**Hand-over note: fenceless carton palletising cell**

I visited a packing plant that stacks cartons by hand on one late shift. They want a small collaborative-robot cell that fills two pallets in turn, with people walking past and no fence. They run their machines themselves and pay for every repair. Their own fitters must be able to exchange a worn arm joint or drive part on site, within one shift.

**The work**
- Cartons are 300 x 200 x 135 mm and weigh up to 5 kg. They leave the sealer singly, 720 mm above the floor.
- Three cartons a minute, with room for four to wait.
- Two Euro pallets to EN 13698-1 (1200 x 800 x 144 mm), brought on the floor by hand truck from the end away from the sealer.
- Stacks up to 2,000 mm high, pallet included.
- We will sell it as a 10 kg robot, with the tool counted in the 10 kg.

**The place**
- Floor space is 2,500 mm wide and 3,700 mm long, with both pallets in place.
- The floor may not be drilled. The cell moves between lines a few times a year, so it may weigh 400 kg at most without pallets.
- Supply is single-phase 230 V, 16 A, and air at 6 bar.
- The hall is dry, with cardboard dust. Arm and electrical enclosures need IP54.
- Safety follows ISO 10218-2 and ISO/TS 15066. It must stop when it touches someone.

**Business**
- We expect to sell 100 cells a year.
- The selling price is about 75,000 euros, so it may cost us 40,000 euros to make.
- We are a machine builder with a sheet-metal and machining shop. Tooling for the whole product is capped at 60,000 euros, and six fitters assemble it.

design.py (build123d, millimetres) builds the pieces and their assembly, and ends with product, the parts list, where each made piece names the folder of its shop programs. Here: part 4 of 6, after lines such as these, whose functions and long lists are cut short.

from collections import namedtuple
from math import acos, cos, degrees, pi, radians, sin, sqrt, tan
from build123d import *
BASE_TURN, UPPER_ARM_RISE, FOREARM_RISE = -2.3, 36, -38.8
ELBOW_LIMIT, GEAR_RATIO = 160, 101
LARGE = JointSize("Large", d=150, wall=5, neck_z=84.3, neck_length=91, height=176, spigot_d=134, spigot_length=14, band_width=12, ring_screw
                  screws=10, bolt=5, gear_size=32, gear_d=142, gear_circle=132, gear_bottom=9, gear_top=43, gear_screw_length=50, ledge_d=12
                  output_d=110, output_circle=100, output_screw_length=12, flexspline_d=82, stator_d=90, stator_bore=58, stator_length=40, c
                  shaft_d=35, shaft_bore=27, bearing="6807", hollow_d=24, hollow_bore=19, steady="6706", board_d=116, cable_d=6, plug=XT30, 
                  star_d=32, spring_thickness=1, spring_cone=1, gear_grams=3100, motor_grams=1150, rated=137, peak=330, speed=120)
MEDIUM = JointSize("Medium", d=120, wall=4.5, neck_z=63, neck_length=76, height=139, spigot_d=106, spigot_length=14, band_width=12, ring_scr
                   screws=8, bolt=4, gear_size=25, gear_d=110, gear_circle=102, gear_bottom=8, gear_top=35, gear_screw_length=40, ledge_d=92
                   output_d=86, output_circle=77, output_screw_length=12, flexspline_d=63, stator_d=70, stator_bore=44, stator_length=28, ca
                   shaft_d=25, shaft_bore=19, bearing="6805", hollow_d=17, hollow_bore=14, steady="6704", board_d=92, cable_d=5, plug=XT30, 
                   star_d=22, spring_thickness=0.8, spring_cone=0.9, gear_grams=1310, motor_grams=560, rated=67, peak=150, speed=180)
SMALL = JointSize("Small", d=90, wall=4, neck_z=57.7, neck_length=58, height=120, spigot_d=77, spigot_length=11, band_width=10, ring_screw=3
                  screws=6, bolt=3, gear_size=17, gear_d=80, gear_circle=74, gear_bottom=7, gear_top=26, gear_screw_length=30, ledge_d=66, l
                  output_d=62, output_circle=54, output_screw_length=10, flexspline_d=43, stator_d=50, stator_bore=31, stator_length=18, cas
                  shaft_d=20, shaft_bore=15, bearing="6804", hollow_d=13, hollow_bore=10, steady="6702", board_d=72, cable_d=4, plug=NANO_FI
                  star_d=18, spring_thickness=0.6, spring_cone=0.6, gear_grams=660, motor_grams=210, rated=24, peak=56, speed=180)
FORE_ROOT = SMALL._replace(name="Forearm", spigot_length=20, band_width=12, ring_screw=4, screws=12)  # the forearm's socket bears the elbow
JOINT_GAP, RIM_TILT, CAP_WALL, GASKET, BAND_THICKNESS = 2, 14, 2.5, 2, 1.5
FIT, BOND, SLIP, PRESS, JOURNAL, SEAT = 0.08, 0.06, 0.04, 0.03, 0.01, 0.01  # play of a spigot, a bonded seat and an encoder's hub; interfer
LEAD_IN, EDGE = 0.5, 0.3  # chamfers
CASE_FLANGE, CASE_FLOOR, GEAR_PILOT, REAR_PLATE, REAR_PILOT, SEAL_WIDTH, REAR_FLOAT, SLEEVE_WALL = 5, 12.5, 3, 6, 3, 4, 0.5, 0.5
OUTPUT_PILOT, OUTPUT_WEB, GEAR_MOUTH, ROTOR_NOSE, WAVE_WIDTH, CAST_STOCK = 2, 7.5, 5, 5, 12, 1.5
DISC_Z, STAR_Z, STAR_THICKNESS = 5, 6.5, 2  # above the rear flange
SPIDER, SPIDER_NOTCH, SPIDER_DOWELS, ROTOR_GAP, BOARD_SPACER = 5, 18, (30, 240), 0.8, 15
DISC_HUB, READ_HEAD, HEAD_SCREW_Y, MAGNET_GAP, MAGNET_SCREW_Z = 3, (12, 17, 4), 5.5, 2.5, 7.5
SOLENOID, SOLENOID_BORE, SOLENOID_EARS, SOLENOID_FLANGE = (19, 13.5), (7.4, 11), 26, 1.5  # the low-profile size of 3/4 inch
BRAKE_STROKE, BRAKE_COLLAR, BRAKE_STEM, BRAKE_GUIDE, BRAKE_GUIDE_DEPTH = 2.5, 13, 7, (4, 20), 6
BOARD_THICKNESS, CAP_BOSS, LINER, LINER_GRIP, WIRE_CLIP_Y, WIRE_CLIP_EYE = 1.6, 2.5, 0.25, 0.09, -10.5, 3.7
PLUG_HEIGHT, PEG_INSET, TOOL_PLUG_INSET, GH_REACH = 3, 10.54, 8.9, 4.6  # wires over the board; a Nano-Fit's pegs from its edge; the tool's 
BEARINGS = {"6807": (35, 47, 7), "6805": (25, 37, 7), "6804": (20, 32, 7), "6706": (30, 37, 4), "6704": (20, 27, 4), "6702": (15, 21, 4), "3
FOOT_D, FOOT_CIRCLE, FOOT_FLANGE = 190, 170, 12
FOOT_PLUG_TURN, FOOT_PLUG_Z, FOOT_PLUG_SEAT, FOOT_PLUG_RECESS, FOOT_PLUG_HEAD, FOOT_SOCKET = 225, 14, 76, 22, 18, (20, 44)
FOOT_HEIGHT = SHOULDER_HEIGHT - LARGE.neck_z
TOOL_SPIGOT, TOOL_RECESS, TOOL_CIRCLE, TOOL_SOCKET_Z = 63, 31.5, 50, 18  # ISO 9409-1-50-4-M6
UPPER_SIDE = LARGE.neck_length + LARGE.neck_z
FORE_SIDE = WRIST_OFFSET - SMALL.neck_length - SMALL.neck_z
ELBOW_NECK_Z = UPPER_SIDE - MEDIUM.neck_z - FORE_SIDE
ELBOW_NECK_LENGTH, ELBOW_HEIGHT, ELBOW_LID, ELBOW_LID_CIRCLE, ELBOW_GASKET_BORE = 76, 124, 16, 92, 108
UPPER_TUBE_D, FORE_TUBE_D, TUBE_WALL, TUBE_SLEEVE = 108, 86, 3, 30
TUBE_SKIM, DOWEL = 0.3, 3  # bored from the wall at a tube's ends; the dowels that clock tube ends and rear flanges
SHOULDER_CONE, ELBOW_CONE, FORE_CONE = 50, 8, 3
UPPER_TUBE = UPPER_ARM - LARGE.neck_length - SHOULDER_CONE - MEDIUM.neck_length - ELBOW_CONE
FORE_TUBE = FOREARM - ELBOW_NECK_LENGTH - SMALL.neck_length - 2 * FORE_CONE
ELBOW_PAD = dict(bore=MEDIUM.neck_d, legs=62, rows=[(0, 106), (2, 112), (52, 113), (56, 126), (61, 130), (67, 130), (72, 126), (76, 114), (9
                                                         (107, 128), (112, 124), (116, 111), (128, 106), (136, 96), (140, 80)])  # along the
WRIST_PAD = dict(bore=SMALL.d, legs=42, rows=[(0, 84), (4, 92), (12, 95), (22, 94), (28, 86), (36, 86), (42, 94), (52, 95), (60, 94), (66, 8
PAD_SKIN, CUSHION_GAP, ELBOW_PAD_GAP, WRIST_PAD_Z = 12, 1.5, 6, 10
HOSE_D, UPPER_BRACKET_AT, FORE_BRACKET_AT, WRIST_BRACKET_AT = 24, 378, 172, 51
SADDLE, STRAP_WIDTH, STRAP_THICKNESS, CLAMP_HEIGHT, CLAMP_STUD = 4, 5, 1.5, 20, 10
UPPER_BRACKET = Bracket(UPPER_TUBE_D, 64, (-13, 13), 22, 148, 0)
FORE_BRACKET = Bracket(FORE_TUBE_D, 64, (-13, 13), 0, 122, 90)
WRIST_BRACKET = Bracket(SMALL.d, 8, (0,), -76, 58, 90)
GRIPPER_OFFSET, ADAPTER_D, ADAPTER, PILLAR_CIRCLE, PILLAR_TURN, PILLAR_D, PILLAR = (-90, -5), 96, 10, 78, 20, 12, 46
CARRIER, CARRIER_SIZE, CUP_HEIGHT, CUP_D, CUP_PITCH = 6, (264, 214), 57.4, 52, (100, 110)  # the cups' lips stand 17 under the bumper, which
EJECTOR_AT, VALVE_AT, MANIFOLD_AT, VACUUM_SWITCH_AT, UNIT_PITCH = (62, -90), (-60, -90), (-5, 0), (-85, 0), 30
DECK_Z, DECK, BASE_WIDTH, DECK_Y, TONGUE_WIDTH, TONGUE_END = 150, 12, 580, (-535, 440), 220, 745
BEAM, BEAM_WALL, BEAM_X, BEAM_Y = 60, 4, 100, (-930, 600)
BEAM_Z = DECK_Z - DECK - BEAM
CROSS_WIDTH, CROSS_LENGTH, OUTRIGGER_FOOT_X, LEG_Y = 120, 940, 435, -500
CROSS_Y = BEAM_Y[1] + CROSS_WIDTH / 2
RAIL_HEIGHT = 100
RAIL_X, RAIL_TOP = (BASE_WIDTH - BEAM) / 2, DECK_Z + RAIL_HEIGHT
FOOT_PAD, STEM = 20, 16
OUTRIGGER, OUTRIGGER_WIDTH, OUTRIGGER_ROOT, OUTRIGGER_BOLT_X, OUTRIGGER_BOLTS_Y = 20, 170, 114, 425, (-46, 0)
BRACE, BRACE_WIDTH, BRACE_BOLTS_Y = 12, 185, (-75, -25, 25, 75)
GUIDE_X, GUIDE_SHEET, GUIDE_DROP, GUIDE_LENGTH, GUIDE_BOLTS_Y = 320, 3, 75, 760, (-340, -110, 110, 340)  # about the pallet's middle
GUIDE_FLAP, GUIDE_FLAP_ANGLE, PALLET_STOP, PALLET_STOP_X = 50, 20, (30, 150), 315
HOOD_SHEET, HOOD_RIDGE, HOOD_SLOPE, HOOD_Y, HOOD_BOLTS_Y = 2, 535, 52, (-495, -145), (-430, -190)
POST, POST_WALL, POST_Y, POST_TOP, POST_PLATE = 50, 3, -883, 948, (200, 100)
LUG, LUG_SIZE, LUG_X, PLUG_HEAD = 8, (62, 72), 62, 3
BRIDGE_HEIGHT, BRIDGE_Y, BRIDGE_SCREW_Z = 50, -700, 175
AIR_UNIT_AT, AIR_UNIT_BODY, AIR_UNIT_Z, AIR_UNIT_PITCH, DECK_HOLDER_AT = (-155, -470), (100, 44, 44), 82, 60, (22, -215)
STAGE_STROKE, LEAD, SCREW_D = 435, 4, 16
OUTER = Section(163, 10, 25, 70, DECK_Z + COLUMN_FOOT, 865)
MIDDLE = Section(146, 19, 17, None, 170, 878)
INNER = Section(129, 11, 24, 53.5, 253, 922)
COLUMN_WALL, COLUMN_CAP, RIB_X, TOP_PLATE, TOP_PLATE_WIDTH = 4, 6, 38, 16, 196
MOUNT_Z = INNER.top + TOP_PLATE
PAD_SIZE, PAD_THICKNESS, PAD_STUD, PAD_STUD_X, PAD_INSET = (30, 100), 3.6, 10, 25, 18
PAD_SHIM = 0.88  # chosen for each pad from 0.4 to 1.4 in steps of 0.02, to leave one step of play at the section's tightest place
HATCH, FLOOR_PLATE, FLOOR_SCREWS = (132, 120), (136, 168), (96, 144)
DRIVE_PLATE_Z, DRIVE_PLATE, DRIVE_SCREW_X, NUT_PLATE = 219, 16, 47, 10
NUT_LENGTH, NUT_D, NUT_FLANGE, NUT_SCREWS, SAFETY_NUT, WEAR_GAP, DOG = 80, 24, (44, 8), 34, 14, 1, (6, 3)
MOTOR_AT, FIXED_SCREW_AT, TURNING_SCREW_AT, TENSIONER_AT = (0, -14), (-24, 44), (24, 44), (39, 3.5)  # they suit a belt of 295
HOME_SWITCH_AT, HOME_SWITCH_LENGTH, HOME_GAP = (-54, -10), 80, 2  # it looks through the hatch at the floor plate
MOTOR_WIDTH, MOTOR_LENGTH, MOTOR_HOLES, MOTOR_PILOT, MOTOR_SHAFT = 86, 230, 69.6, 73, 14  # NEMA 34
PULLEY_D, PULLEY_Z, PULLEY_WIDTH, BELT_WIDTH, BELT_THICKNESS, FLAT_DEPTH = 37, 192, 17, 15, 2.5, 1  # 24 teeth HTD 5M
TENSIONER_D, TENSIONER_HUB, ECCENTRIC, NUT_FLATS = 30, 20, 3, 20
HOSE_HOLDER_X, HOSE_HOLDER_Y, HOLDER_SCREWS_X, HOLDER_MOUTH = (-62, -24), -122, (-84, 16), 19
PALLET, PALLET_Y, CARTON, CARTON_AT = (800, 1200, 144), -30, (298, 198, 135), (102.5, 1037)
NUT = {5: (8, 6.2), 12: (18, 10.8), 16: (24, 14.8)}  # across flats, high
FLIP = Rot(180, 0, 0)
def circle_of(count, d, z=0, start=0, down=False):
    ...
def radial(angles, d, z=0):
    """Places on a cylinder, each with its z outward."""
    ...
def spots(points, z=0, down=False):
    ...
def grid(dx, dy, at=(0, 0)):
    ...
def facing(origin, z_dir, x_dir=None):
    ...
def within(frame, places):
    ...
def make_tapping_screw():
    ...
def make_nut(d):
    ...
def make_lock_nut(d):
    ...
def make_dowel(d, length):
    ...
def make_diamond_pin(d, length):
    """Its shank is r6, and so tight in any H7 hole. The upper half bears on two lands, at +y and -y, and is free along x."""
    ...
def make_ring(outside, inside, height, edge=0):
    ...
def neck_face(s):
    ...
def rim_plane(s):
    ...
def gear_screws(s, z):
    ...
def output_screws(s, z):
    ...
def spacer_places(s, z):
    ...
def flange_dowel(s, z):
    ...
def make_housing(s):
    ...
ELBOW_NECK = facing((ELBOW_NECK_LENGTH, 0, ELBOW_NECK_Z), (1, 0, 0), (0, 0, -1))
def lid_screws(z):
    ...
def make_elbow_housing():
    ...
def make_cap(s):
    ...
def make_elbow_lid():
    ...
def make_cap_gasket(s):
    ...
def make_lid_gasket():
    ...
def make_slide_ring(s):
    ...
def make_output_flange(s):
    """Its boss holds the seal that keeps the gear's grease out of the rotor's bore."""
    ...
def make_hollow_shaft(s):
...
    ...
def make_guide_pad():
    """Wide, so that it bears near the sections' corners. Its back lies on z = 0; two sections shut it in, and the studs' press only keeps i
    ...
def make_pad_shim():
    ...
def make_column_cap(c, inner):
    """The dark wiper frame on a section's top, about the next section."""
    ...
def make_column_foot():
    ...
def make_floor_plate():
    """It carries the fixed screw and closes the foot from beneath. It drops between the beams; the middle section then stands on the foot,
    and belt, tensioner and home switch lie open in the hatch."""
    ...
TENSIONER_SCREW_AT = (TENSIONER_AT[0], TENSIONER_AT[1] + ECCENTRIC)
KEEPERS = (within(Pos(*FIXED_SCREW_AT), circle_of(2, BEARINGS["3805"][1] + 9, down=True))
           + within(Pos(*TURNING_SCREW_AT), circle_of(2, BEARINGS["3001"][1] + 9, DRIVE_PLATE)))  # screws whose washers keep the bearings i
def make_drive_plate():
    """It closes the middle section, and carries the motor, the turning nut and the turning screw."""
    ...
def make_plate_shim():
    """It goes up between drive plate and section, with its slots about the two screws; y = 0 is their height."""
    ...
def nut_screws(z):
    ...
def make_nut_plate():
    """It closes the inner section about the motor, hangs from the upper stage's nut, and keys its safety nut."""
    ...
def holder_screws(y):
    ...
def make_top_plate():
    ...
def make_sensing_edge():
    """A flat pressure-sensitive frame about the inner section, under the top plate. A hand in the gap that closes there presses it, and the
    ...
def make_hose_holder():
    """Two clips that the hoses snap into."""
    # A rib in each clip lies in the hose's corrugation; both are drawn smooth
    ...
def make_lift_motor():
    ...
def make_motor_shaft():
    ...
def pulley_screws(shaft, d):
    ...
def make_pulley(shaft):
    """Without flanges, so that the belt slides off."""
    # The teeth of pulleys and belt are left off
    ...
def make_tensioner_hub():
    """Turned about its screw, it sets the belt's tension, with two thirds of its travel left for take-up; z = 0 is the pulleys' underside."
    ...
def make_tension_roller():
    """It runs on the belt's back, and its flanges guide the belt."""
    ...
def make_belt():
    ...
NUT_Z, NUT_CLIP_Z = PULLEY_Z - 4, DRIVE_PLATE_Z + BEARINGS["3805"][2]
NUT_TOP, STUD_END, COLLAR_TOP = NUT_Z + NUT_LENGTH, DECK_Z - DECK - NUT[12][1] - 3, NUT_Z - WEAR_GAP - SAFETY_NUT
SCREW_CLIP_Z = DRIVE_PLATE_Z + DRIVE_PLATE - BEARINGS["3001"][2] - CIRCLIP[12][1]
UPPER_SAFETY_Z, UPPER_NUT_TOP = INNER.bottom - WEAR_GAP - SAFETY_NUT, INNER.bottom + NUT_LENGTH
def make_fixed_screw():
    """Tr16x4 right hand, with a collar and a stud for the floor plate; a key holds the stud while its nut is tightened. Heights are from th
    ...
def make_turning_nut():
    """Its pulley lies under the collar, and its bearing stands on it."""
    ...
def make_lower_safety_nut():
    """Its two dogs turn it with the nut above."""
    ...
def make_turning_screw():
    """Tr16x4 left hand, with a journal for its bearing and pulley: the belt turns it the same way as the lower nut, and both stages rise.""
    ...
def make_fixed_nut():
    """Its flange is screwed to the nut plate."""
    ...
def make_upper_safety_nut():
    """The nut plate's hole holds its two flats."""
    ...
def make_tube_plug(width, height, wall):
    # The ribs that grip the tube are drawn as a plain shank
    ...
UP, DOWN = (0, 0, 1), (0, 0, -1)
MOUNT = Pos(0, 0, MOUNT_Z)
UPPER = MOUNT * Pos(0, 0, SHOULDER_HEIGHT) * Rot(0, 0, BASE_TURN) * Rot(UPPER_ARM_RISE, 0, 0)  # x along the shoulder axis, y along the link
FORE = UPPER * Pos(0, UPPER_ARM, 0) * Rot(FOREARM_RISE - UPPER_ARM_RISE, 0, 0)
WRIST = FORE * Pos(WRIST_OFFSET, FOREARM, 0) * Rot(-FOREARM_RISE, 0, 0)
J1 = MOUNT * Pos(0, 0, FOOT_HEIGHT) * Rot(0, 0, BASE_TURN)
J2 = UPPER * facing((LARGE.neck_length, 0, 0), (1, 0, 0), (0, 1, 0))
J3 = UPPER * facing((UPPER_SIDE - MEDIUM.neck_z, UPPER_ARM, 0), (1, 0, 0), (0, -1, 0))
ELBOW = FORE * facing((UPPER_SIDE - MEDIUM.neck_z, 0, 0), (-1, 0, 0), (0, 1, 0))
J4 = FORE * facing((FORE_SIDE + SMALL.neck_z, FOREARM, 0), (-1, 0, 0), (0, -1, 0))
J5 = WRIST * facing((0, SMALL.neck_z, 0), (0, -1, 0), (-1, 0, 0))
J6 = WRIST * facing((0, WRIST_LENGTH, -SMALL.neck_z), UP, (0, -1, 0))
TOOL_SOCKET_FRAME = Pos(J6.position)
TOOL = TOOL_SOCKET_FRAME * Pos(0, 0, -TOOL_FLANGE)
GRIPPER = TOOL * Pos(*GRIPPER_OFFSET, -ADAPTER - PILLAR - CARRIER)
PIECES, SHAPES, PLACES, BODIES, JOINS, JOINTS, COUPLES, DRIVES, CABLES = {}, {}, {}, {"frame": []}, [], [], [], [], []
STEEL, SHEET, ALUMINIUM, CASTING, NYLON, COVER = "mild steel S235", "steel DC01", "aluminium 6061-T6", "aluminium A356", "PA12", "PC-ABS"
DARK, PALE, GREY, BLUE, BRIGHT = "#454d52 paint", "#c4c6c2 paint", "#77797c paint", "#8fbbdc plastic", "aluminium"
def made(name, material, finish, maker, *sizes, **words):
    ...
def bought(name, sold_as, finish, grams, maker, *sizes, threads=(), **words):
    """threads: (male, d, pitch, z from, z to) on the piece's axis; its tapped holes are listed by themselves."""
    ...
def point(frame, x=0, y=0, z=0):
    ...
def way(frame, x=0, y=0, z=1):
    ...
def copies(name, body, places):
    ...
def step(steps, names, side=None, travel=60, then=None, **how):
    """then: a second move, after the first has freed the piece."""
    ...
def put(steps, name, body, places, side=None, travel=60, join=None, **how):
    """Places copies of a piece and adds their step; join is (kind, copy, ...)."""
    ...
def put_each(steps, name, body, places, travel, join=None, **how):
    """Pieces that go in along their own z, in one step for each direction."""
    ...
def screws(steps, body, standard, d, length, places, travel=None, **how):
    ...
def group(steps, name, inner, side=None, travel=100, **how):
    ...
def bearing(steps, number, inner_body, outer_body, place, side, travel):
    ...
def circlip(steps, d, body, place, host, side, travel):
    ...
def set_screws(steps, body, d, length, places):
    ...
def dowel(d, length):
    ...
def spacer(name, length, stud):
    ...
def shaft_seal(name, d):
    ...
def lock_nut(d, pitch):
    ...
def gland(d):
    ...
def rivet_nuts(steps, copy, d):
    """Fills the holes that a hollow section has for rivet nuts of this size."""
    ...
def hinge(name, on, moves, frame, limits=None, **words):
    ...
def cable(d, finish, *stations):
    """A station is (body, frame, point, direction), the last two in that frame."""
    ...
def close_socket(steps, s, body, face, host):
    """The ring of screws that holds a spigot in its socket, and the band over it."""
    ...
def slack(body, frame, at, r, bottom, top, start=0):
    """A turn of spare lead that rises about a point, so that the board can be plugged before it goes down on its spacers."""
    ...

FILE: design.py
def build_joint(axis, s, frame, body, output_frame, output_body, limits, housing_is_parent, closing):
    """One joint, from the motor outward. Gives its steps and its housing; those of its cap go to closing, for when the bus is plugged."""
    steps, rotor_body, size = [], f"{axis} rotor", s.name
    up, down, width = way(frame), way(frame, z=-1), BEARINGS[s.bearing][2]

    def at(z):
        return frame * Pos(0, 0, z)

    case = put(steps, made(f"{size} motor case", ALUMINIUM, BRIGHT, make_motor_case, s), body, frame)
    front = bearing(steps, s.bearing, rotor_body, body, at(s.floor_z - width), up, 70)
    motor = f"frameless motor {s.stator_d}x{s.stator_length} 48 V"
    stator = put(steps, bought(f"{size} stator", motor, "copper", round(0.78 * s.motor_grams), make_stator, s), body, at(s.stator_z), up, 60, ("glue", case))
    rotor_steps = []
    shaft = put(rotor_steps, made(f"{size} rotor shaft", "steel C45", "steel", make_rotor_shaft, s), rotor_body, frame)
    rotor = put(rotor_steps, bought(f"{size} rotor", motor, "steel", round(0.22 * s.motor_grams), make_ring, s.stator_bore - 1.2, s.shaft_d + 3, s.stator_length, EDGE), rotor_body, at(s.stator_z), up, 80, ("glue", shaft))
    rear = bearing(rotor_steps, s.bearing, rotor_body, body, at(s.case_top - REAR_PILOT), up, 40)
    group(steps, f"{axis} rotor", rotor_steps, up, 110)
    put(steps, shaft_seal(f"{size} shaft seal", s.shaft_d), body, at(s.case_z), down, 50, ("press", case))  # greased, over a fitting cone on the rotor's nose
    outside = BEARINGS[s.bearing][1]
    washer = bought(f"{size} wave washer", f"wave washer {outside - 0.5}x{outside - 5} for a ball bearing, 2 high when free", "steel", 1, make_ring, outside - 0.5, outside - 5, REAR_FLOAT + 0.1, material="spring steel", flexible=True)
    put(steps, washer, body, at(s.case_top - REAR_PILOT + width - 0.05), up, 35)
    put(steps, dowel(DOWEL, 10), body, frame * flange_dowel(s, s.case_top - 5), up, 15, ("press", case))
    flange = put(steps, made(f"{size} rear flange", ALUMINIUM, BRIGHT, make_rear_flange, s), body, frame, up, 35)
    sleeve = bought(f"{size} lead sleeve", f"grommet for a {s.cable_d + 2 * SLEEVE_WALL:g} hole", "black rubber", 0.2, make_lead_sleeve, s, material="silicone")
    put(steps, sleeve, body, frame * Pos(s.lead_r, 0, s.plate_z), up, 15, ("press", flange))
    JOINS.extend([[front[0], shaft, "press"], [rear[0], shaft, "press"], [front[1], case, "press"]])
    put(steps, bought("Encoder head", "optical encoder read head 3.3 V", "black plastic", 2, make_encoder_head), body, frame * encoder_place(s), up, 25)
    screws(steps, body, "ISO4762", 3, 8, within(frame * encoder_place(s), head_screws(READ_HEAD[2])))
    put(steps, bought(f"{size} encoder disc", f"optical code disc {2 * s.star_r + 1:g} on a hub", "steel", s.shaft_d / 2, make_encoder_disc, s), rotor_body, at(s.plate_z), up, 25)
    set_screws(steps, rotor_body, 3, DISC_HUB, within(at(s.plate_z), disc_screw(s.shaft_d - SLIP + 2 * DISC_HUB)))
    star = put(steps, made(f"{size} star wheel", "steel C45", "blackened steel", make_star_wheel, s), f"{axis} brake wheel", at(s.plate_z + STAR_Z), up, 20)
    sold_as = f"disc spring {s.shaft_d + 7}x{s.star_d + 0.5}x{s.spring_thickness}, {s.spring_thickness + s.spring_cone:g} high when free"
    spring = put(steps, bought(f"{size} disc spring", sold_as, "blackened steel", None, make_disc_spring, s, material="spring steel", flexible=True), rotor_body, at(s.plate_z + STAR_Z + STAR_THICKNESS), up, 20)
    circlip(steps, s.star_d, rotor_body, at(s.clip_z), shaft, up, 15)
    guide = bought("Brake guide pin", "hardened and ground dowel pin ISO 8734 4x20", "steel", 2, make_dowel, BRAKE_GUIDE[0] + 2 * JOURNAL, BRAKE_GUIDE[1], material="bearing steel 100Cr6")
    put(steps, guide, body, frame * brake_place(s, s.plate_z - BRAKE_GUIDE_DEPTH), up, 25, ("press", flange))
    length = 24 if s == LARGE else 22
    put(steps, dowel(DOWEL, length), body, within(frame, spider_dowels(s, s.spider_top - length)), up, 20, ("press", flange))
    put(steps, spacer("Board spacer" if s.spider_rise == BOARD_SPACER else "Spider spacer", s.spider_rise, 11), body, within(frame, spacer_places(s, s.plate_z)), up, 15)
    put(steps, made(f"{size} spider", ALUMINIUM, BRIGHT, make_spider, s), body, at(s.plate_z + s.spider_rise), up, 15)
    put(steps, spacer("Board spacer", BOARD_SPACER, 11), body, within(frame, spacer_places(s, s.spider_top)), up, 15)
    solenoid = f"low-profile pull solenoid {SOLENOID[0]}x{SOLENOID[1]} 24 V 3 W continuous, stroke {BRAKE_STROKE}, with sprung plunger"
    brake = (copies(bought("Brake solenoid", solenoid, "steel", 24, make_solenoid), body, frame * brake_place(s, s.spider_top))
             + copies(bought("Long brake pin" if s == LARGE else "Brake pin", solenoid, "steel", 6, make_brake_pin, s), f"{axis} brake pin", frame * brake_place(s, s.plate_z)))
    step(steps, brake, up, 35)
    screws(steps, body, "ISO4762", 3, 6, within(frame * brake_place(s, s.spider_top), solenoid_screws(SOLENOID_FLANGE)))
    reducer = f"strain wave reducer size {s.gear_size}, 100:1, hat type with crossed roller bearing"
    gear = (copies(bought(f"{size} flexspline", reducer, "steel", round(0.55 * s.gear_grams), make_flexspline, s), body, frame)
            + copies(bought(f"{size} circular spline", reducer, "steel", round(0.35 * s.gear_grams), make_circular_spline, s), output_body, output_frame)
            + copies(bought(f"{size} wave generator", reducer, "steel", round(0.1 * s.gear_grams), make_wave_generator, s), rotor_body, at(GEAR_MOUTH)))
    step(steps, gear, down, 50)
    JOINS.append([gear[2], shaft, "press"])
    housing = put(steps, made(f"{size} housing", CASTING, GREY, make_housing, s), body, frame, up, s.height)
    screws(steps, body, "ISO4762", s.bolt, s.gear_screw_length, within(frame, gear_screws(s, s.gear_bottom)))
    output_steps = []
    output = put(output_steps, made(f"{size} output flange", ALUMINIUM, BRIGHT, make_output_flange, s), output_body, output_frame)
    put(output_steps, shaft_seal(f"{size} inner seal", s.nose_d), output_body, at(GEAR_MOUTH), up, 10, ("press", output))
    hollow = put(output_steps, made(f"{size} hollow shaft", ALUMINIUM, BRIGHT, make_hollow_shaft, s), output_body, output_frame, up, 20, ("glue", output))
    liner = bought(f"{size} shaft liner", f"PTFE sleeve {s.hollow_bore}x{LINER}, flared at one end", "white plastic", None, make_shaft_liner, s, material="PTFE")
    put(output_steps, liner, output_body, output_frame, down, s.height + 10, ("press", hollow))
    group(steps, f"{axis} output flange", output_steps, down, s.height + 10)
    screws(steps, output_body, "ISO4762", s.bolt, s.output_screw_length, within(output_frame, output_screws(s, JOINT_GAP + OUTPUT_PILOT - OUTPUT_WEB)))
    ring_steps, board_steps = [], []
    magnet = bought(f"{size} magnet ring", f"absolute encoder magnet ring {s.magnet_hub + 2} on a hub, bore {s.hollow_d - 1}", "blackened steel", round(0.05 * s.magnet_hub ** 2), make_magnet_ring, s)
    magnet = put(ring_steps, magnet, output_body, at(s.sleeve_z))
    JOINS.append([bearing(ring_steps, s.steady, output_body, body, at(s.sleeve_z), down, 10)[0], magnet, "press"])
    group(steps, f"{axis} magnet ring", ring_steps, up, 40)
    set_screws(steps, output_body, 3, 4, within(at(s.sleeve_z), magnet_screw(s.hollow_d - 1 - SLIP + 2 * 4)))
    board = put(board_steps, made(f"{size} drive board", "FR4", "green", make_drive_board, s), body, at(s.board_z))
    clip = bought("Wire clip", f"edge clip with cable tie for a sheet of {BOARD_THICKNESS}", "black plastic", 0.3, make_wire_clip, material="PA6")
    put(board_steps, clip, body, frame * Pos(s.flat_x, WIRE_CLIP_Y, s.board_z), way(frame, 1, 0, 0), 8, ("clamp", board))
    group(steps, f"{axis} board", board_steps, up, 50)
    put(steps, spacer(f"Cap spacer {s.spacer_length}", s.spacer_length, 6), body, within(frame, spacer_places(s, s.board_top)), up, 10)
    grommet = bought(f"{size} wire grommet", f"slit strain relief grommet for a {s.hollow_bore} hole", "black rubber", None, make_wire_grommet, s, material="silicone")
    put(closing, grommet, body, at(s.board_z), up, 30, ("press", board))
    put(closing, made(f"{size} cap gasket", "foam", "black rubber", make_cap_gasket, s), body, frame * rim_plane(s), up, 70, ("glue", housing))
    put(closing, made(f"{size} cap", COVER, BLUE, make_cap, s), body, frame, up, 60)
    screws(closing, body, "ISO4762", 3, 6, within(frame, spacer_places(s, s.boss_z + CAP_BOSS)), travel=round(s.height - s.boss_z) + 8)
    put(steps, made(f"{size} slide ring", "acetal (POM)", "white plastic", make_slide_ring, s), output_body, output_frame, down, 20)

    hinge(axis, *((body, output_body) if housing_is_parent else (output_body, body)), frame, limits)
    hinge(rotor_body, body, rotor_body, frame)
    hinge(f"{axis} brake wheel", rotor_body, f"{axis} brake wheel", at(s.plate_z + STAR_Z + STAR_THICKNESS / 2), holds_by=[spring, star])
    JOINTS.append({"name": f"{axis} brake pin", "type": "slide", "on": body, "moves": f"{axis} brake pin", "at": point(frame * brake_place(s, s.spider_top)), "axis": down, "range": [0, BRAKE_STROKE], "holds_by": brake})
    COUPLES.append({"follows": rotor_body, "drive": axis, "ratio": GEAR_RATIO if housing_is_parent else -GEAR_RATIO, "between": [gear[2], gear[1 if housing_is_parent else 0]], "unit": True})
    DRIVES.append({"joint": axis, "by": [stator, rotor], "rated": s.rated, "peak": s.peak, "speed": s.speed, "brake": True})
    plugs, plug_z = board_plugs(s), s.board_z - 3
    for k, colour in zip((-1, 0, 1), ("red", "white", "black")):  # the three phases; a finger reaches their plug through the neck
        x, y = s.lead_r + 0.24 * s.cable_d * cos(radians(120 * k)), 0.24 * s.cable_d * sin(radians(120 * k))
        cable(0.4 * s.cable_d, f"{colour} rubber", (body, frame, (x, y, s.winding_top), UP), (body, frame, (x, y, s.plate_z), UP), (body, frame, (plugs["motor"][0], 3 * k, plug_z), UP))
    x, y = plugs["brake"]
    for k, colour in ((-0.6, "red"), (0.6, "black")):
        turn = slack(body, frame, (x + 2, y - 1.5), 3.6, s.spider_top + 2 + k, s.spider_top + 4.5 + k, 90)
        cable(1, f"{colour} rubber", (body, frame * brake_place(s, s.spider_top), (-7, -6.4, 4 + k), (-1, -0.8, -0.2)), *turn, (body, frame, (x - 1.5, y + k, s.spider_top + 8), (-0.1, -0.3, 1)),
              (body, frame, (x - 1.5, y + k, plug_z), UP))
    x, y = plugs["encoder"]
    turn = slack(body, frame, (x - 1.5, y + 7), 5.5, s.spider_top + 2, s.spider_top + 4.5, 180)
    cable(1.5, "grey rubber", (body, frame, (x, 0, s.plate_z + READ_HEAD[2]), UP), (body, frame, (x - 0.5, 1, s.plate_z + s.spider_rise - 1), UP), *turn, (body, frame, (x, y, plug_z), UP))
    return steps, housing


def bus(d, first, run, last):
    """Three loose wires, which bear a joint's twist as no jacketed cable does: 48 V, its return, and the twisted signal pair.
    They lie in a triangle along the run; first and last hold each wire's own plug, looking toward the run."""
    middle = [(body, Vector(point(frame, *at)), Vector(way(frame, *to)).normalized()) for body, frame, at, to in run]
    for k, colour in enumerate(("red", "black", "grey")):
        before, stations = middle[0][2], []
        aside = Plane((0, 0, 0), z_dir=before).x_dir.rotate(Axis((0, 0, 0), before), 120 * k) * 0.58 * d
        for body, at, to in middle:
            aside, before = aside - (before + to) * (aside.dot(to) / (1 + before.dot(to))), to
            stations.append((body, Pos(), tuple(at + aside), tuple(to)))
        cable(d, f"{colour} rubber", first[k], *stations, *backward([last[k]]))


def bus_plugs(s, frame, body, side):
    """Where the three wires leave their plugs on top of a board, which face its middle from the shaft's side (-x) and from the neck's (-y)."""
    plug, z = s.plug, s.board_top + PLUG_HEIGHT
    order = 1 if side == "shaft" else -1
    return [(body, frame, (*(plug.reach - s.board_d / 2, aside)[::order], z), (*(1, 0)[::order], 0)) for aside in (plug.aside - plug.pitch / 2, plug.aside + plug.pitch / 2, plug.signal_aside)]


def panel_pins(body, frame, z):
    """Where the three wires leave the back of a panel plug."""
    return [(body, frame, tuple(place.position), DOWN) for place in circle_of(3, 4, z)]


def shaft_run(s, frame, body, output_body, turn=0):
    """The bus from below a joint's output, up its hollow shaft, through the grommet and over toward the board's plugs."""
    bend, z = 3.8 * s.shaft_wire, s.board_top + 0.5
    return [(output_body, frame, (0, 0, -6), UP), (output_body, frame, (0, 0, s.stator_z), UP), (body, frame, (0, 0, s.board_z - 2), UP), (body, frame, (0, 0, z), UP),
            (body, frame * Rot(0, 0, turn), (-bend, 0, z + bend), (-1, 0, 0))]


def neck_run(s, frame, body):
    """The bus across a joint's board, through the clip on its edge, down beside its motor and out through its neck."""
    x, y, bend, z, sweep = s.flat_x + WIRE_CLIP_EYE, WIRE_CLIP_Y, 3.8 * s.neck_wire, s.board_top + 0.5, 16
    return [(body, frame, (13, y + 2, s.board_top + PLUG_HEIGHT + 1), (1, 0, 0)), (body, frame, (x - bend, y, z + bend), (1, 0, 0)), (body, frame, (x, y, z), DOWN),
            (body, frame, (x, y, s.neck_z + sweep), DOWN), (body, frame, (x + sweep, y / 2, s.neck_z), (1, 0, 0))]


def backward(run):
    return [(body, frame, at, tuple(-v for v in to)) for body, frame, at, to in run[::-1]]


def build_tube(steps, name, body, start, first, tube_d, length, last):
    """An arm tube with its two bonded ends; first and last are (name, joint size, cone)."""
    inner, end = [], start * Pos(0, 0, first[2] + length + last[2]) * FLIP
    tube = put(inner, made(name, ALUMINIUM, BRIGHT, make_arm_tube, tube_d, length), body, start * Pos(0, 0, first[2]))
    for (piece, s, cone), place in ((first, start), (last, end)):
        put(inner, made(piece, ALUMINIUM, GREY, make_tube_end, s, cone, tube_d), body, place, way(place, z=-1), 40, ("glue", tube))
        put_each(inner, dowel(DOWEL, 6), body, [place * tube_dowel(tube_d, cone + TUBE_SLEEVE / 2) * Pos(0, 0, -6.1)], 10, ("press", tube))
    group(steps, name.lower(), inner, way(start), 30)
    return tube


def build_bracket(steps, name, b, body, frame, host):
    bracket = put(steps, made(name, NYLON, "white plastic", make_hose_bracket, b), body, frame, way(frame), 40)
    strap = bought(f"Strap {b.tube_d}", f"cable tie clip {STRAP_WIDTH} wide", "black plastic", 3, make_ring, b.tube_d + SADDLE + 2 * STRAP_THICKNESS, b.tube_d + SADDLE, STRAP_WIDTH, material="PA6", flexible=True)
    put(steps, strap, body, [frame * Pos(0, y + STRAP_WIDTH / 2, SADDLE / 2) * Rot(90, 0, 0) for y in b.straps], join=("clamp", bracket, host), in_place="tied")
    clamp = bought("Conduit clamp", f"conduit clamp {HOSE_D} on a stud", "black plastic", 12, make_conduit_clamp, threads=[(True, 5, -1.6, 0, -CLAMP_STUD)])
    put(steps, clamp, body, frame * clamp_place(b), way(frame), 12)
    return frame * clamp_place(b) * Pos(0, 0, CLAMP_HEIGHT)


def build_pad(steps, name, pad, body, place, host):
    inner, legs, reach = [], pad["legs"], pad_hollow(pad["rows"])[0]
    skin = put(inner, made(f"{name} pad", "foam", "#43474c rubber", make_pad, *pad.values()), body, place, join=("glue", host))  # by hook-and-loop tape, and it pulls off for the cap
    cushion = bought(f"{name} sensing cushion", f"safety air cushion for a housing of {pad['bore']}, with a two-channel pressure sensor 24 V 0.1 A", "black rubber", pad["bore"], make_cushion, *pad.values(), material="TPU")
    put(inner, cushion, body, place, way(place, 1, 0, 0), legs + reach + 5, ("glue", skin))
    group(steps, skin.lower(), inner, way(place, -1, 0, 0), legs + reach - 20)


def build_arm(steps):
    whole, bent = [-360, 360], FOREARM_RISE - UPPER_ARM_RISE
    neck = {name: frame * neck_face(s) for name, frame, s in ((1, J1, LARGE), (2, J2, LARGE), (3, J3, MEDIUM), (4, J4, SMALL), (5, J5, SMALL), (6, J6, SMALL))}
    foot_top, closing = MOUNT * Pos(0, 0, FOOT_HEIGHT), []
    diamond = bought("Diamond pin 8x20", "diamond locating dowel pin 8x20, hardened and ground, press-fit shank 8 r6", "steel", 6, make_diamond_pin, 8, 20, material="bearing steel 100Cr6")
    for pin, place in zip((dowel(8, 20), diamond), within(MOUNT, foot_dowels(-10))):  # the dowel places the foot; the diamond pin, its lands square to the line between them, only clocks it
        put(steps, pin, "lift top", place, UP, 15, ("press", "Top plate-1"))
    foot = put(steps, made("Arm foot", ALUMINIUM, BRIGHT, make_arm_foot), "lift top", MOUNT, UP, 20)
    screws(steps, "lift top", "ISO4762", 8, 25, within(MOUNT, foot_bolts(FOOT_FLANGE - 3)))
    entry, socket_z = MOUNT * FOOT_PLUG, FOOT_PLUG_HEAD + 2
    plug = bought("Foot plug", "M12 L-coded panel plug with leads, 4 poles and earth, 63 V 16 A", "steel", 45, make_foot_plug, threads=[(True, 16, 1.5, -9, 0), (True, 12, 1, FOOT_PLUG_HEAD + 11, FOOT_PLUG_HEAD)])
    put_each(steps, plug, "lift top", [entry], 35)
    put_each(steps, bought("Foot socket", "M12 L-coded cable socket, 63 V 16 A", "black plastic", 30, make_foot_socket, threads=[(False, 12, 1, 0, 9)]), "lift top", [entry * Pos(0, 0, socket_z)], 15)

    pair, shoulder = build_joint("base", LARGE, J1, "shoulder link", foot_top, "lift top", whole, False, closing)
    inner, upper = build_joint("shoulder", LARGE, J2, "upper arm", neck[1], "shoulder link", whole, False, closing)
    group(pair, "shoulder joint", inner, way(J2), 30)
    close_socket(pair, LARGE, "shoulder link", neck[1], shoulder)
    group(steps, "base and shoulder joints", pair, UP, 30)
    close_socket(steps, LARGE, "lift top", foot_top, foot)
    upper_tube = build_tube(steps, "Upper arm tube", "upper arm", neck[2], ("Shoulder tube end", LARGE, SHOULDER_CONE), UPPER_TUBE_D, UPPER_TUBE, ("Elbow tube end", MEDIUM, ELBOW_CONE))
    close_socket(steps, LARGE, "upper arm", neck[2], upper)
    inner, elbow = build_joint("elbow", MEDIUM, J3, "upper arm", ELBOW * FLIP, "forearm", [-ELBOW_LIMIT - bent, ELBOW_LIMIT - bent], True, closing)
    group(steps, "elbow joint", inner, way(neck[2]), 30)
    close_socket(steps, MEDIUM, "upper arm", neck[3], elbow)
    knuckle = put(steps, made("Elbow housing", CASTING, GREY, make_elbow_housing), "forearm", ELBOW, way(ELBOW), 30)
    close_socket(steps, MEDIUM, "forearm", ELBOW * FLIP, knuckle)
    put(closing, made("Lid gasket", "foam", "black rubber", make_lid_gasket), "forearm", ELBOW * Pos(0, 0, ELBOW_HEIGHT), way(ELBOW), 20, ("glue", knuckle))
    put(closing, made("Elbow lid", COVER, BLUE, make_elbow_lid), "forearm", ELBOW * Pos(0, 0, ELBOW_HEIGHT), way(ELBOW), 20)
    screws(closing, "forearm", "ISO4762", 3, 10, within(ELBOW, lid_screws(ELBOW_HEIGHT + CAP_BOSS)))
    fore_tube = build_tube(steps, "Forearm tube", "forearm", ELBOW * ELBOW_NECK, ("Forearm root", FORE_ROOT, FORE_CONE), FORE_TUBE_D, FORE_TUBE, ("Forearm tube end", SMALL, FORE_CONE))
    close_socket(steps, FORE_ROOT, "forearm", ELBOW * ELBOW_NECK, knuckle)
    wrists = []
    for axis, frame, body, socket, output_frame, output_body in (("wrist 1", J4, "forearm", neck[4], neck[5], "wrist 1 link"), ("wrist 2", J5, "wrist 1 link", neck[5], neck[6], "wrist 2 link"),
                                                                 ("wrist 3", J6, "wrist 2 link", neck[6], TOOL_SOCKET_FRAME, "tool")):
        inner, housing = build_joint(axis, SMALL, frame, body, output_frame, output_body, whole, True, closing)
        group(steps, f"{axis} joint", inner, way(socket, z=-1), 30)
        close_socket(steps, SMALL, body, socket, housing)
        wrists.append(housing)
    flange = put(steps, made("Tool flange", ALUMINIUM, BRIGHT, make_tool_flange), "tool", TOOL_SOCKET_FRAME, DOWN, 20)
    close_socket(steps, SMALL, "tool", TOOL_SOCKET_FRAME, flange)
    put_each(steps, bought("Tool socket", "M8 socket, 8 pins, 24 V 600 mA", "steel", 6, make_tool_socket, threads=[(True, 8, 1, 0, -10)]), "tool", [TOOL_SOCKET_FRAME * TOOL_SOCKET], 15)
    steps.extend(closing)

    build_pad(steps, "Elbow", ELBOW_PAD, "forearm", ELBOW * Pos(0, 0, ELBOW_PAD_GAP), knuckle)
    build_pad(steps, "Elbow", ELBOW_PAD, "upper arm", J3 * Pos(0, 0, ELBOW_PAD_GAP), elbow)
    build_pad(steps, "Wrist", WRIST_PAD, "wrist 2 link", J6 * Pos(0, 0, WRIST_PAD_Z), wrists[2])
    eyes = [build_bracket(steps, "Upper arm bracket", UPPER_BRACKET, "upper arm", UPPER * Pos(UPPER_SIDE, UPPER_BRACKET_AT, 0), upper_tube),
            build_bracket(steps, "Forearm bracket", FORE_BRACKET, "forearm", FORE * Pos(FORE_SIDE, FORE_BRACKET_AT, 0), fore_tube),
            build_bracket(steps, "Wrist bracket", WRIST_BRACKET, "wrist 1 link", WRIST * Pos(0, WRIST_BRACKET_AT, 0), wrists[1])]

    cable(8, "black rubber", ("lift top", MOUNT, (HOSE_HOLDER_X[1] - 3, HOSE_HOLDER_Y, 2), UP), ("lift top", MOUNT, (-48, -146, 40), (-0.7, -0.7, 0)), ("lift top", MOUNT, (-104, -164, 28), (-1, 0.3, -0.25)),
          ("lift top", entry, (0, 0, socket_z + FOOT_SOCKET[1]), DOWN))
    base, upper_end, elbow_end = (LARGE, J1, "shoulder link"), (LARGE, J2, "upper arm"), (MEDIUM, J3, "upper arm")
    first, second, third = (SMALL, J4, "forearm"), (SMALL, J5, "wrist 1 link"), (SMALL, J6, "wrist 2 link")
    bus(LARGE.shaft_wire, panel_pins("lift top", entry, -9), [("lift top", entry, (0, 0, 20 - FOOT_PLUG_SEAT), DOWN), *shaft_run(*base, "lift top")], bus_plugs(*base, "shaft"))
    bus(LARGE.shaft_wire, bus_plugs(*base, "neck"), neck_run(*base)[:-1] + shaft_run(*upper_end, "shoulder link"), bus_plugs(*upper_end, "shaft"))
    bus(LARGE.neck_wire, bus_plugs(*upper_end, "neck"), neck_run(*upper_end) + backward(neck_run(*elbow_end)), bus_plugs(*elbow_end, "neck"))
    knee = [("forearm", ELBOW, (0, 0, ELBOW_NECK_Z - 30), UP), ("forearm", ELBOW, (30, 0, ELBOW_NECK_Z), (1, 0, 0))]
    bus(MEDIUM.shaft_wire, bus_plugs(*elbow_end, "shaft"), backward(shaft_run(*elbow_end, "forearm")) + knee + backward(neck_run(*first)), bus_plugs(*first, "neck"))
    for near, far in ((first, second), (second, third)):
        bus(SMALL.shaft_wire, bus_plugs(*near, "shaft"), backward(neck_run(*far)[:-1] + shaft_run(*near, far[2])), bus_plugs(*far, "neck"))
    reach = SMALL.spacer_circle / 2 - TOOL_PLUG_INSET - GH_REACH
    tool_plug = [("wrist 2 link", J6 * Rot(0, 0, 45), (-reach, aside, SMALL.board_top + PLUG_HEIGHT), (1, 0, 0)) for aside in (-1.7, 0, 1.7)]
    bus(SMALL.shaft_wire, tool_plug, [*backward(shaft_run(*third, "tool", 45)), ("tool", TOOL_SOCKET_FRAME, (0, 12, -TOOL_SOCKET_Z), (0, 1, 0))], panel_pins("tool", TOOL_SOCKET_FRAME * TOOL_SOCKET, -10))
    return eyes

def build_gripper(steps):
    inner, top = [], GRIPPER * Pos(0, 0, CARRIER)
    plate = put(inner, made("Carrier plate", "aluminium 5052-H32", "#2a2c2e paint", make_carrier_plate), "tool", GRIPPER)
    pillars = within(TOOL, pillar_places(-ADAPTER - PILLAR))
    put(inner, made("Pillar", ALUMINIUM, BRIGHT, make_pillar), "tool", pillars, UP, 20)
    screws(inner, "tool", "ISO4762", 6, 16, [place * Pos(0, 0, -CARRIER) * FLIP for place in pillars])
    cups = within(GRIPPER, spots(CUPS))
    put(inner, bought("Suction cup", f"bellows suction cup {CUP_D} M10x1", "#6f9a3a rubber", 35, make_suction_cup, threads=[(True, 10, 1, 0, 14)], material="TPU"), "tool", cups, DOWN, 20)
    put(inner, bought("Cup fitting", "push-in fitting M10x1 female, tube 4", "brass", 10, make_cup_fitting, threads=[(False, 10, 1, 0, 9)]), "tool", within(top, spots(CUPS)), UP, 15)
    for name, sold_as, finish, grams, size, at in (("Ejector", "multi-stage vacuum ejector with silencer, 6 bar", "#a9b03a plastic", 110, (62, 28, 44), EJECTOR_AT), ("Gripper valve", "solenoid valve 24 V 2 W, normally open, with blow-off", "black plastic", 90, (70, 22, 34), VALVE_AT),
                                                   ("Manifold", "vacuum manifold, 8 ports", "brass", 70, (44, 40, 16), MANIFOLD_AT), ("Vacuum switch", "vacuum switch 24 V", "black plastic", 30, (44, 20, 26), VACUUM_SWITCH_AT)):
        put(inner, bought(name, sold_as, finish, grams, make_air_unit, size), "tool", top * Pos(*at), UP, 20)
        screws(inner, "tool", "ISO4762", 4, 12, within(GRIPPER, unit_screws(at, 0, True)))
    adapter = put(inner, made("Gripper adapter", ALUMINIUM, BRIGHT, make_gripper_adapter), "tool", TOOL, UP, 20)
    screws(inner, "tool", "ISO10642", 6, 20, within(TOOL, pillar_places()))
    put(inner, dowel(6, 16), "tool", TOOL * circle_of(1, TOOL_CIRCLE, -ADAPTER)[0], UP, 20, ("press", adapter))
    put(inner, made("Bumper", NYLON, "white plastic", make_bumper), "tool", GRIPPER, DOWN, 60)
    put(inner, bought("Tapping screw", "TAPPING 4.2x16", None, None, make_tapping_screw), "tool", within(top, spots(BUMPER_SCREWS)), UP, 20)
    group(steps, "gripper", inner, DOWN, 20)
    screws(steps, "tool", "ISO4762", 6, 20, within(TOOL, tool_screws(-ADAPTER)))
    for x, y in CUPS:
        port = (MANIFOLD_AT[0] + x * 0.14, y * 0.22)
        cable(4, "#2456c8 rubber", ("tool", top, (*port, 16), UP), ("tool", top, ((port[0] + x) / 2, 1.1 * y if x > 0 else (port[1] + y) / 2, 38), (x - port[0], (y - port[1]) / (2 if x > 0 else 1), 0)), ("tool", top, (x, y, 18), DOWN))
    cable(6, "#2456c8 rubber", ("tool", top, (VALVE_AT[0] + 35, VALVE_AT[1], 18), (1, 0, 0)), ("tool", top, (EJECTOR_AT[0] - 31, EJECTOR_AT[1], 18), (1, 0, 0)))
    cable(6, "#2456c8 rubber", ("tool", top, (EJECTOR_AT[0] - 18, EJECTOR_AT[1] + 14, 9), (0, 1, 0)), ("tool", top, (MANIFOLD_AT[0] + 22, -12, 9), (-1, 0.4, 0)))
    cable(4, "#2456c8 rubber", ("tool", top, (MANIFOLD_AT[0] - 22, 0, 9), (-1, 0, 0)), ("tool", top, (VACUUM_SWITCH_AT[0] + 22, 0, 9), (-1, 0, 0)))
    return plate


def guide_pads(steps, c, upper, body, tube):
    places = within(Pos(0, 0, c.bottom), pad_places(c, upper))
    put_each(steps, made("Pad shim", "stainless steel 304", "stainless steel", make_pad_shim), body, places, 10)
    put_each(steps, made("Guide pad", "acetal (POM)", "white plastic", make_guide_pad), body, [place * Pos(0, 0, PAD_SHIM) for place in places], 10, ("press", tube))


def build_lift(steps):
    inner, top_section = [], []
    plate_top, fixed_at, turning_at, motor_at = DRIVE_PLATE_Z + DRIVE_PLATE, Pos(*FIXED_SCREW_AT), Pos(*TURNING_SCREW_AT), Pos(*MOTOR_AT)
    plate = put(inner, made("Drive plate", ALUMINIUM, BRIGHT, make_drive_plate), "lift middle", Pos(0, 0, DRIVE_PLATE_Z))
    nut_bearing = bearing(inner, "3805", "lift nut", "lift middle", fixed_at * Pos(0, 0, DRIVE_PLATE_Z), DOWN, 20)
    screw_bearing = bearing(inner, "3001", "lift screw", "lift middle", turning_at * Pos(0, 0, plate_top - BEARINGS["3001"][2]), UP, 20)
    keepers = within(Pos(0, 0, DRIVE_PLATE_Z), KEEPERS)
    put_each(inner, bought("Keeper washer", "washer ISO 7093 4.3x12x1", "zinc steel", 1, make_ring, 12, 4.3, 1), "lift middle", keepers, 10)
    screws(inner, "lift middle", "ISO7380", 4, 8, [place * Pos(0, 0, 1) for place in keepers])
    sold_as = "servo motor 48 V 400 W with encoder, 24 V brake and 5:1 planetary gearhead, NEMA 34 face, 6 N m at 600 rpm"
    motor = (copies(bought("Lift motor", sold_as, "black paint", 4500, make_lift_motor), "lift middle", motor_at * Pos(0, 0, plate_top))
             + copies(bought("Lift motor shaft", sold_as, "steel", 95, make_motor_shaft), "lift rotor", motor_at * Pos(0, 0, plate_top)))
    step(inner, motor, UP, 50)
    screws(inner, "lift middle", "ISO4762", 6, 25, spots(grid(MOTOR_HOLES, MOTOR_HOLES, MOTOR_AT), DRIVE_PLATE_Z, True))
    lower, upper = (f"lead screw Tr{SCREW_D}x{LEAD} {hand} with bronze nut {NUT_LENGTH} long and safety nut" for hand in ("RH, right hand,", "LH, left hand,"))  # their ends are machined to order
    fixed = (copies(bought("Fixed screw", lower, "steel", 800, make_fixed_screw, threads=[(True, 12, 1.75, DECK_Z - DECK + 4, STUD_END)]), "frame", fixed_at)
             + copies(bought("Turning nut", lower, "bronze", 195, make_turning_nut), "lift nut", fixed_at))
    follower = copies(bought("Lower safety nut", lower, "bronze", 32, make_lower_safety_nut), "lift nut", fixed_at * Pos(0, 0, COLLAR_TOP))
    step(inner, fixed + follower, DOWN, 520)
    circlip(inner, 25, "lift nut", fixed_at * Pos(0, 0, NUT_CLIP_Z), fixed[1], UP, 490)

    put(top_section, made("Nut plate", STEEL, "zinc steel", make_nut_plate), "lift top", Pos(0, 0, INNER.bottom - NUT_PLATE))
    turning = (copies(bought("Turning screw", upper, "steel", 780, make_turning_screw), "lift screw", turning_at)
               + copies(bought("Fixed nut", upper, "bronze", 190, make_fixed_nut), "lift top", turning_at * Pos(0, 0, INNER.bottom)))
    step(top_section, turning + copies(bought("Upper safety nut", upper, "bronze", 20, make_upper_safety_nut), "lift top", turning_at * Pos(0, 0, UPPER_SAFETY_Z)), UP, 80)
    screws(top_section, "lift top", "ISO4762", 5, 16, within(turning_at, nut_screws(INNER.bottom + NUT_FLANGE[1])))
    tube = put(top_section, made("Inner tube", "aluminium 6063-T6", BRIGHT, make_column_tube, INNER), "lift top", Pos(0, 0, INNER.bottom), UP, 530)
    screws(top_section, "lift top", "ISO10642", 6, 25, ports(INNER, INNER.bottom - NUT_PLATE, True))
    guide_pads(top_section, INNER, False, "lift top", tube)
    group(inner, "inner section", top_section, UP, 530)
    circlip(inner, 12, "lift screw", turning_at * Pos(0, 0, SCREW_CLIP_Z), turning[0], DOWN, 40)
    JOINS.extend([[nut_bearing[0], fixed[1], "press"], [screw_bearing[0], turning[0], "press"], [nut_bearing[1], plate, "press"], [screw_bearing[1], plate, "press"]])

    pulleys = []
    for bore, body, place in ((MOTOR_SHAFT, "lift rotor", motor_at), (25, "lift nut", fixed_at), (12, "lift screw", turning_at)):
        length = 6 if bore < 20 else 5
        pulleys.append(put(inner, bought(f"Pulley {bore}", f"steel toothed pulley HTD 5M 24 teeth with hub, bore {bore}", "steel", 190 - 4 * bore, make_pulley, bore), body, place * Pos(0, 0, PULLEY_Z), DOWN, 90))
        set_screws(inner, body, 5, length, within(place * Pos(0, 0, PULLEY_Z), pulley_screws(bore, bore + 2 * (length - FLAT_DEPTH))))
    belt = put(inner, bought("Belt", f"toothed belt HTD 295-5M, {BELT_WIDTH} wide", "black rubber", 20, make_belt, material="rubber CR"), "lift middle", Pos(0, 0, PULLEY_Z + 1), in_place="wound")
    sold_as, tensioner_at = f"flanged tension roller {TENSIONER_D} with ball bearings on an eccentric hub", Pos(*TENSIONER_AT, PULLEY_Z)
    tensioner = copies(bought("Tensioner hub", sold_as, "steel", 55, make_tensioner_hub), "lift middle", tensioner_at) + copies(bought("Tension roller", sold_as, "steel", 45, make_tension_roller), "tension roller", tensioner_at)
    step(inner, tensioner, (1, 0, 0), 8, then=(0, 0, -40))
    screws(inner, "lift middle", "ISO4762", 6, 40, spots([TENSIONER_SCREW_AT], PULLEY_Z - 5, True))
    switch = bought("Home switch", "inductive switch M12x1 24 V, 4 mm range, normally closed", "steel", 25, make_barrel_sensor, 12, HOME_SWITCH_LENGTH, threads=[(True, 12, 1, HOME_SWITCH_LENGTH, 0)])
    put(inner, switch, "lift middle", Pos(*HOME_SWITCH_AT, DECK_Z + HOME_GAP), DOWN, 90)
    put_each(inner, lock_nut(12, 1), "lift middle", spots([HOME_SWITCH_AT], DRIVE_PLATE_Z, True), 75)
    stop = bought("Stop washer", "washer 6.4x20x3", "steel", 6, make_ring, 20, 6.4, 3)
    stops = []
    for body, place in (("frame", fixed_at * Pos(0, 0, NUT_TOP + STAGE_STROKE)), ("lift screw", turning_at * Pos(0, 0, UPPER_NUT_TOP + STAGE_STROKE))):
        stops.append(put(inner, stop, body, place, UP, 270))
        screws(inner, body, "ISO4762", 6, 12, [place * Pos(0, 0, 3)])
    for name, c, body in (("Middle tube", MIDDLE, "lift middle"), ("Outer tube", OUTER, "frame")):
        section = []
        tube = put(section, made(name, "aluminium 6063-T6", BRIGHT, make_column_tube, c), body, Pos(0, 0, c.bottom))
        guide_pads(section, c, True, body, tube)
        group(inner, name.lower(), section, UP, 770)
        if not c.port:
            screw_z = DRIVE_PLATE_Z + DRIVE_PLATE / 2
            shims = [side * Rot(0, 0, 90) for side in radial(DRIVE_PLATE_SIDES, DRIVE_PLATE_WIDTH, screw_z)]
            put(inner, made("Plate shim", "stainless steel 304", "stainless steel", make_plate_shim), body, shims, DOWN, 70)
            screws(inner, body, "ISO10642", 5, 16, drive_plate_screws(c.width, screw_z))
            guide_pads(inner, c, False, body, tube)
    put(inner, made("Column foot", STEEL, DARK, make_column_foot), "frame", Pos(0, 0, DECK_Z), DOWN, 50)
    screws(inner, "frame", "ISO10642", 6, 30, ports(OUTER, DECK_Z, True))
    put(inner, made("Floor plate", STEEL, DARK, make_floor_plate), "frame", Pos(0, 0, DECK_Z - DECK), DOWN, 30)
    screws(inner, "frame", "ISO4762", 8, 25, spots(grid(*FLOOR_SCREWS), DECK_Z - DECK, True))
    put_each(inner, bought("Nut M12", "ISO4032 M12", None, None, make_nut, 12), "frame", spots([FIXED_SCREW_AT], DECK_Z - DECK, True), 20)
    put(inner, made("Outer cap", "ABS", "black plastic", make_column_cap, OUTER, MIDDLE), "frame", Pos(0, 0, OUTER.top), UP, 70)
    screws(inner, "frame", "ISO10642", 6, 20, ports(OUTER, OUTER.top + COLUMN_CAP))
    put(inner, made("Middle cap", "ABS", "black plastic", make_column_cap, MIDDLE, INNER), "lift middle", Pos(0, 0, MIDDLE.top), UP, 60, ("glue", "Middle tube-1"))
    group(steps, "lift", inner, UP, 120)
    screws(steps, "frame", "ISO4762", 8, 25, spots(COLUMN_BOLTS, OUTER.bottom))
    top, inner = Pos(0, 0, INNER.top), []
    plate = put(inner, made("Top plate", ALUMINIUM, "#2a2c2e paint", make_top_plate), "lift top", top)
    edge = bought("Sensing edge", "self-adhesive pressure-sensitive safety frame 24 V, four wires, trips at 50 N", "black rubber", 90, make_sensing_edge, material="rubber NBR")
    put(inner, edge, "lift top", top, DOWN, 10, ("glue", plate))
    group(steps, "top plate", inner, UP, 20)
    screws(steps, "lift top", "ISO10642", 6, 30, ports(INNER, MOUNT_Z))
    put_each(steps, gland(12), "lift top", within(top, TOP_GLANDS), 12)
    put(steps, made("Hose holder", NYLON, "black plastic", make_hose_holder), "lift top", top, (0, -1, 0), 20)
    screws(steps, "lift top", "ISO4762", 5, 16, within(top, holder_screws(-TOP_PLATE_WIDTH / 2 - 8)))

    for name, on, moves in (("lift", "frame", "lift middle"), ("upper stage", "lift middle", "lift top")):
        JOINTS.append({"name": name, "type": "slide", "on": on, "moves": moves, "at": [0, 0, OUTER.top - PAD_INSET], "axis": list(UP), "range": [0, STAGE_STROKE]})
    for name, place in (("lift rotor", motor_at), ("lift nut", fixed_at), ("lift screw", turning_at)):
        hinge(name, "lift middle", name, place * Pos(0, 0, DRIVE_PLATE_Z + DRIVE_PLATE / 2))
    hinge("tension roller", "lift middle", "tension roller", tensioner_at * Pos(0, 0, PULLEY_WIDTH / 2))
    COUPLES.extend([{"follows": "lift nut", "drive": "lift", "ratio": 360 / LEAD, "between": fixed[::-1], "unit": True},
                    {"follows": "lift rotor", "drive": "lift nut", "between": [pulleys[0], pulleys[1]], "belt": belt},
                    {"follows": "lift screw", "drive": "lift nut", "between": [pulleys[2], pulleys[1]], "belt": belt},
                    {"follows": "tension roller", "drive": "lift nut", "between": [tensioner[1], pulleys[1]], "belt": belt, "crossed": True},  # it runs on the belt's back
                    {"follows": "upper stage", "drive": "lift screw", "ratio": LEAD / 360, "left": True, "between": turning[::-1], "unit": True}])
    # The lower stage moves half as fast as the top. 1500 N on each screw, for weight and the pads' drag, take 4.3 to 5.5 N m of the motor's 6; the drive limits the peak.
    # Over the last 100 of the way down its safely limited speed is 20 mm/s, from which the sensing edge stops it within 1 mm.
    DRIVES.append({"joint": "lift", "by": motor, "rated": 2 * 1500, "peak": 2 * 2750, "speed": 75 / 2, "brake": True})
    return [{"joint": "lift", "at": 0, "between": [follower[0], fixed[0]]}, {"joint": "lift", "at": STAGE_STROKE, "between": [fixed[1], stops[0]]}]


def foot_pads(steps, points, hosts):
    return [put(steps, made("Foot pad", STEEL, DARK, make_foot_pad), "frame", Pos(x, y, BEAM_Z - FOOT_PAD), DOWN, 20, ("weld", host)) for (x, y), host in zip(points, hosts)]


def levelling_feet(steps, points):
    foot = bought("Levelling foot", f"levelling foot M{STEM} with a 76 base", "blackened steel", 220, make_levelling_foot, threads=[(True, STEM, 2, BEAM_Z - 2, 26)])
    for x, y in points:
        inner = []
        name = put(inner, foot, "frame", Pos(x, y, 0))
        put(inner, bought(f"Nut M{STEM}", f"ISO4032 M{STEM}", None, None, make_nut, STEM), "frame", Pos(x, y, BEAM_Z - FOOT_PAD - NUT[STEM][1]), UP, 40)
        group(steps, name.lower(), inner, DOWN, 25)


def lying(x, y, z, along):
    """The place of a hollow section whose z lies along that way, with its y up."""
    return facing((x, y, z), along, Vector(UP).cross(Vector(along)))


def build_base(steps):
    back, middle = (0, -1, 0), BEAM_Z + BEAM / 2
    deck = put(steps, made("Deck", STEEL, DARK, make_deck), "frame", Pos(0, 0, DECK_Z - DECK))
    cross = put(steps, made("Cross member", STEEL, DARK, make_cross_member), "frame", lying(-CROSS_LENGTH / 2, CROSS_Y, middle, (1, 0, 0)), DOWN, 20, ("weld", deck))
    beams = put(steps, made("Beam", STEEL, DARK, make_beam), "frame", [lying(side * BEAM_X, BEAM_Y[1], middle, back) for side in (-1, 1)], DOWN, 80, ("weld", deck, cross))
    rails = put(steps, made("Rail", STEEL, DARK, make_rail), "frame", [lying(side * RAIL_X, DECK_Y[1] - 10, DECK_Z + RAIL_HEIGHT / 2, back) for side in (-1, 1)], UP, 20, ("weld", deck))
    feet = [(side * (RAIL_X - 10), LEG_Y) for side in (-1, 1)] + [(side * (OUTRIGGER_FOOT_X - 10), CROSS_Y) for side in (-1, 1)]
    legs = put(steps, made("Base leg", STEEL, DARK, make_base_leg), "frame", spots(feet[:2], BEAM_Z), DOWN, 20, ("weld", deck))
    foot_pads(steps, feet, legs + [cross] * 2)
    plate = put(steps, made("Post plate", STEEL, DARK, make_post_plate), "frame", Pos(0, POST_Y, DECK_Z - DECK), UP, 20, ("weld", *beams))
    post = put(steps, made("Post", STEEL, DARK, make_post), "frame", Pos(0, POST_Y, DECK_Z), UP, 20, ("weld", plate))
    put(steps, made("Tow lug", STEEL, DARK, make_tow_lug), "frame", [facing((side * LUG_X, POST_Y - 36, DECK_Z + LUG_SIZE[1] / 2), back, (1, 0, 0)) for side in (-1, 1)], UP, 20, ("weld", plate))
    put(steps, made("Lamp plate", STEEL, DARK, make_lamp_plate), "frame", Pos(), (0, 1, 0), 20, ("weld", post))
    put(steps, made("Hood bridge", STEEL, DARK, make_hood_bridge), "frame", facing((0, BRIDGE_Y + DECK / 2, DECK_Z - DECK + BRIDGE_HEIGHT / 2), back, (1, 0, 0)), UP, 20, ("weld", *beams))
    stop_y, stop_ends = BEAM_Y[1] - PALLET_STOP[0] / 2, (-PALLET_STOP_X - PALLET_STOP[1], PALLET_STOP_X)
    put(steps, made("Pallet stop", STEEL, DARK, make_pallet_stop), "frame", [lying(x, stop_y, middle, (1, 0, 0)) for x in stop_ends], back, 20, ("weld", cross))
    rivet_nuts(steps, cross, 10)
    rivet_nuts(steps, cross, 8)
    put(steps, bought("Post plug", "tube plug 50x50", "#454d52 plastic", 10, make_tube_plug, POST, POST, POST_WALL), "frame", Pos(0, POST_Y, POST_TOP - PLUG_HEAD), UP, 20, ("press", post))
    for rail, side in zip(rails, (-1, 1)):
        rivet_nuts(steps, rail, 8)
        ends = [lying(side * RAIL_X, y, DECK_Z + RAIL_HEIGHT / 2, (0, end, 0)) for y, end in ((DECK_Y[0] + 10, -1), (DECK_Y[1] - 10, 1))]
        put_each(steps, bought("Rail plug", "tube plug 100x60", "#454d52 plastic", 25, make_tube_plug, BEAM, RAIL_HEIGHT, BEAM_WALL), "frame", ends, 15, ("press", rail))
    levelling_feet(steps, feet)
    for side in (-1, 1):
        turn = Pos(0, PALLET_Y, DECK_Z - DECK) * Rot(0, 0, 90 - 90 * side)
        inner, eye = [], turn * PALLET_SENSOR
        guide = put(inner, made("Pallet guide", STEEL, DARK, make_pallet_guide), "frame", turn)
        weld_nut = bought("Weld nut", "bare steel nut M18x1", DARK, 6, make_lock_nut, 18, threads=[(False, 18, 1, 0, 4)], material=STEEL)
        put_each(inner, weld_nut, "frame", [eye * Pos(0, 0, GUIDE_SHEET)], 10, ("weld", guide))
        sensor = bought("Pallet sensor", "diffuse photo sensor M18x1 24 V", "steel", 40, make_barrel_sensor, 18, 50, threads=[(True, 18, 1, 50, 0)])
        put_each(inner, sensor, "frame", [eye * Pos(0, 0, 1)], 20)  # behind the face that the pallet rubs
        put_each(inner, lock_nut(18, 1), "frame", [eye * Pos(0, 0, GUIDE_SHEET + 4)], 50)
        group(steps, guide.lower(), inner, DOWN, 20)
        screws(steps, "frame", "ISO4762", 6, 12, within(turn, spots([(RAIL_X, y) for y in GUIDE_BOLTS_Y], -GUIDE_SHEET, True)))
        place = Pos(0, CROSS_Y, DECK_Z - DECK) * (Pos() if side > 0 else Pos(0, 0, OUTRIGGER) * Rot(0, 180, 0))
        put(steps, made("Outrigger", STEEL, DARK, make_outrigger), "frame", place, UP, 20)
        screws(steps, "frame", "ISO7380", 10, 35, spots([(side * OUTRIGGER_BOLT_X, CROSS_Y + y) for y in OUTRIGGER_BOLTS_Y], DECK_Z - DECK + OUTRIGGER))


def build_covers(steps):
    for side in (-1, 1):
        put(steps, made("Column brace", STEEL, DARK, make_column_brace), "frame", Pos(0, 0, RAIL_TOP) * Rot(0, 0, 90 - 90 * side), (side, 0, 0), 20)
        screws(steps, "frame", "ISO7380", 8, 25, spots([(side * RAIL_X, y) for y in BRACE_BOLTS_Y], RAIL_TOP + BRACE))
    put(steps, bought("Air service unit", "filter regulator with lockable shut-off and dump valve and gauge, 6 bar", "black plastic", 900, make_air_service_unit), "frame", Pos(*AIR_UNIT_AT, DECK_Z), UP, 20)
    screws(steps, "frame", "ISO4762", 6, 16, spots(AIR_UNIT_BOLTS, DECK_Z + 8))
    put(steps, "Hose holder", "frame", Pos(*DECK_HOLDER_AT, DECK_Z - TOP_PLATE_WIDTH / 2) * Rot(-90, 0, 0), UP, 20)
    screws(steps, "frame", "ISO4762", 5, 16, spots(DECK_HOLDER_SCREWS, DECK_Z + 8))
    put(steps, made("Hood", SHEET, DARK, make_hood), "frame", Pos(), UP, 200, then=(700, 0, 0))
    screws(steps, "frame", "ISO7380", 8, 16, spots([(side * RAIL_X, y) for side in (-1, 1) for y in HOOD_BOLTS_Y], RAIL_TOP + HOOD_SHEET))
    screws(steps, "frame", "ISO7380", 6, 10, SKIRT_SCREWS)
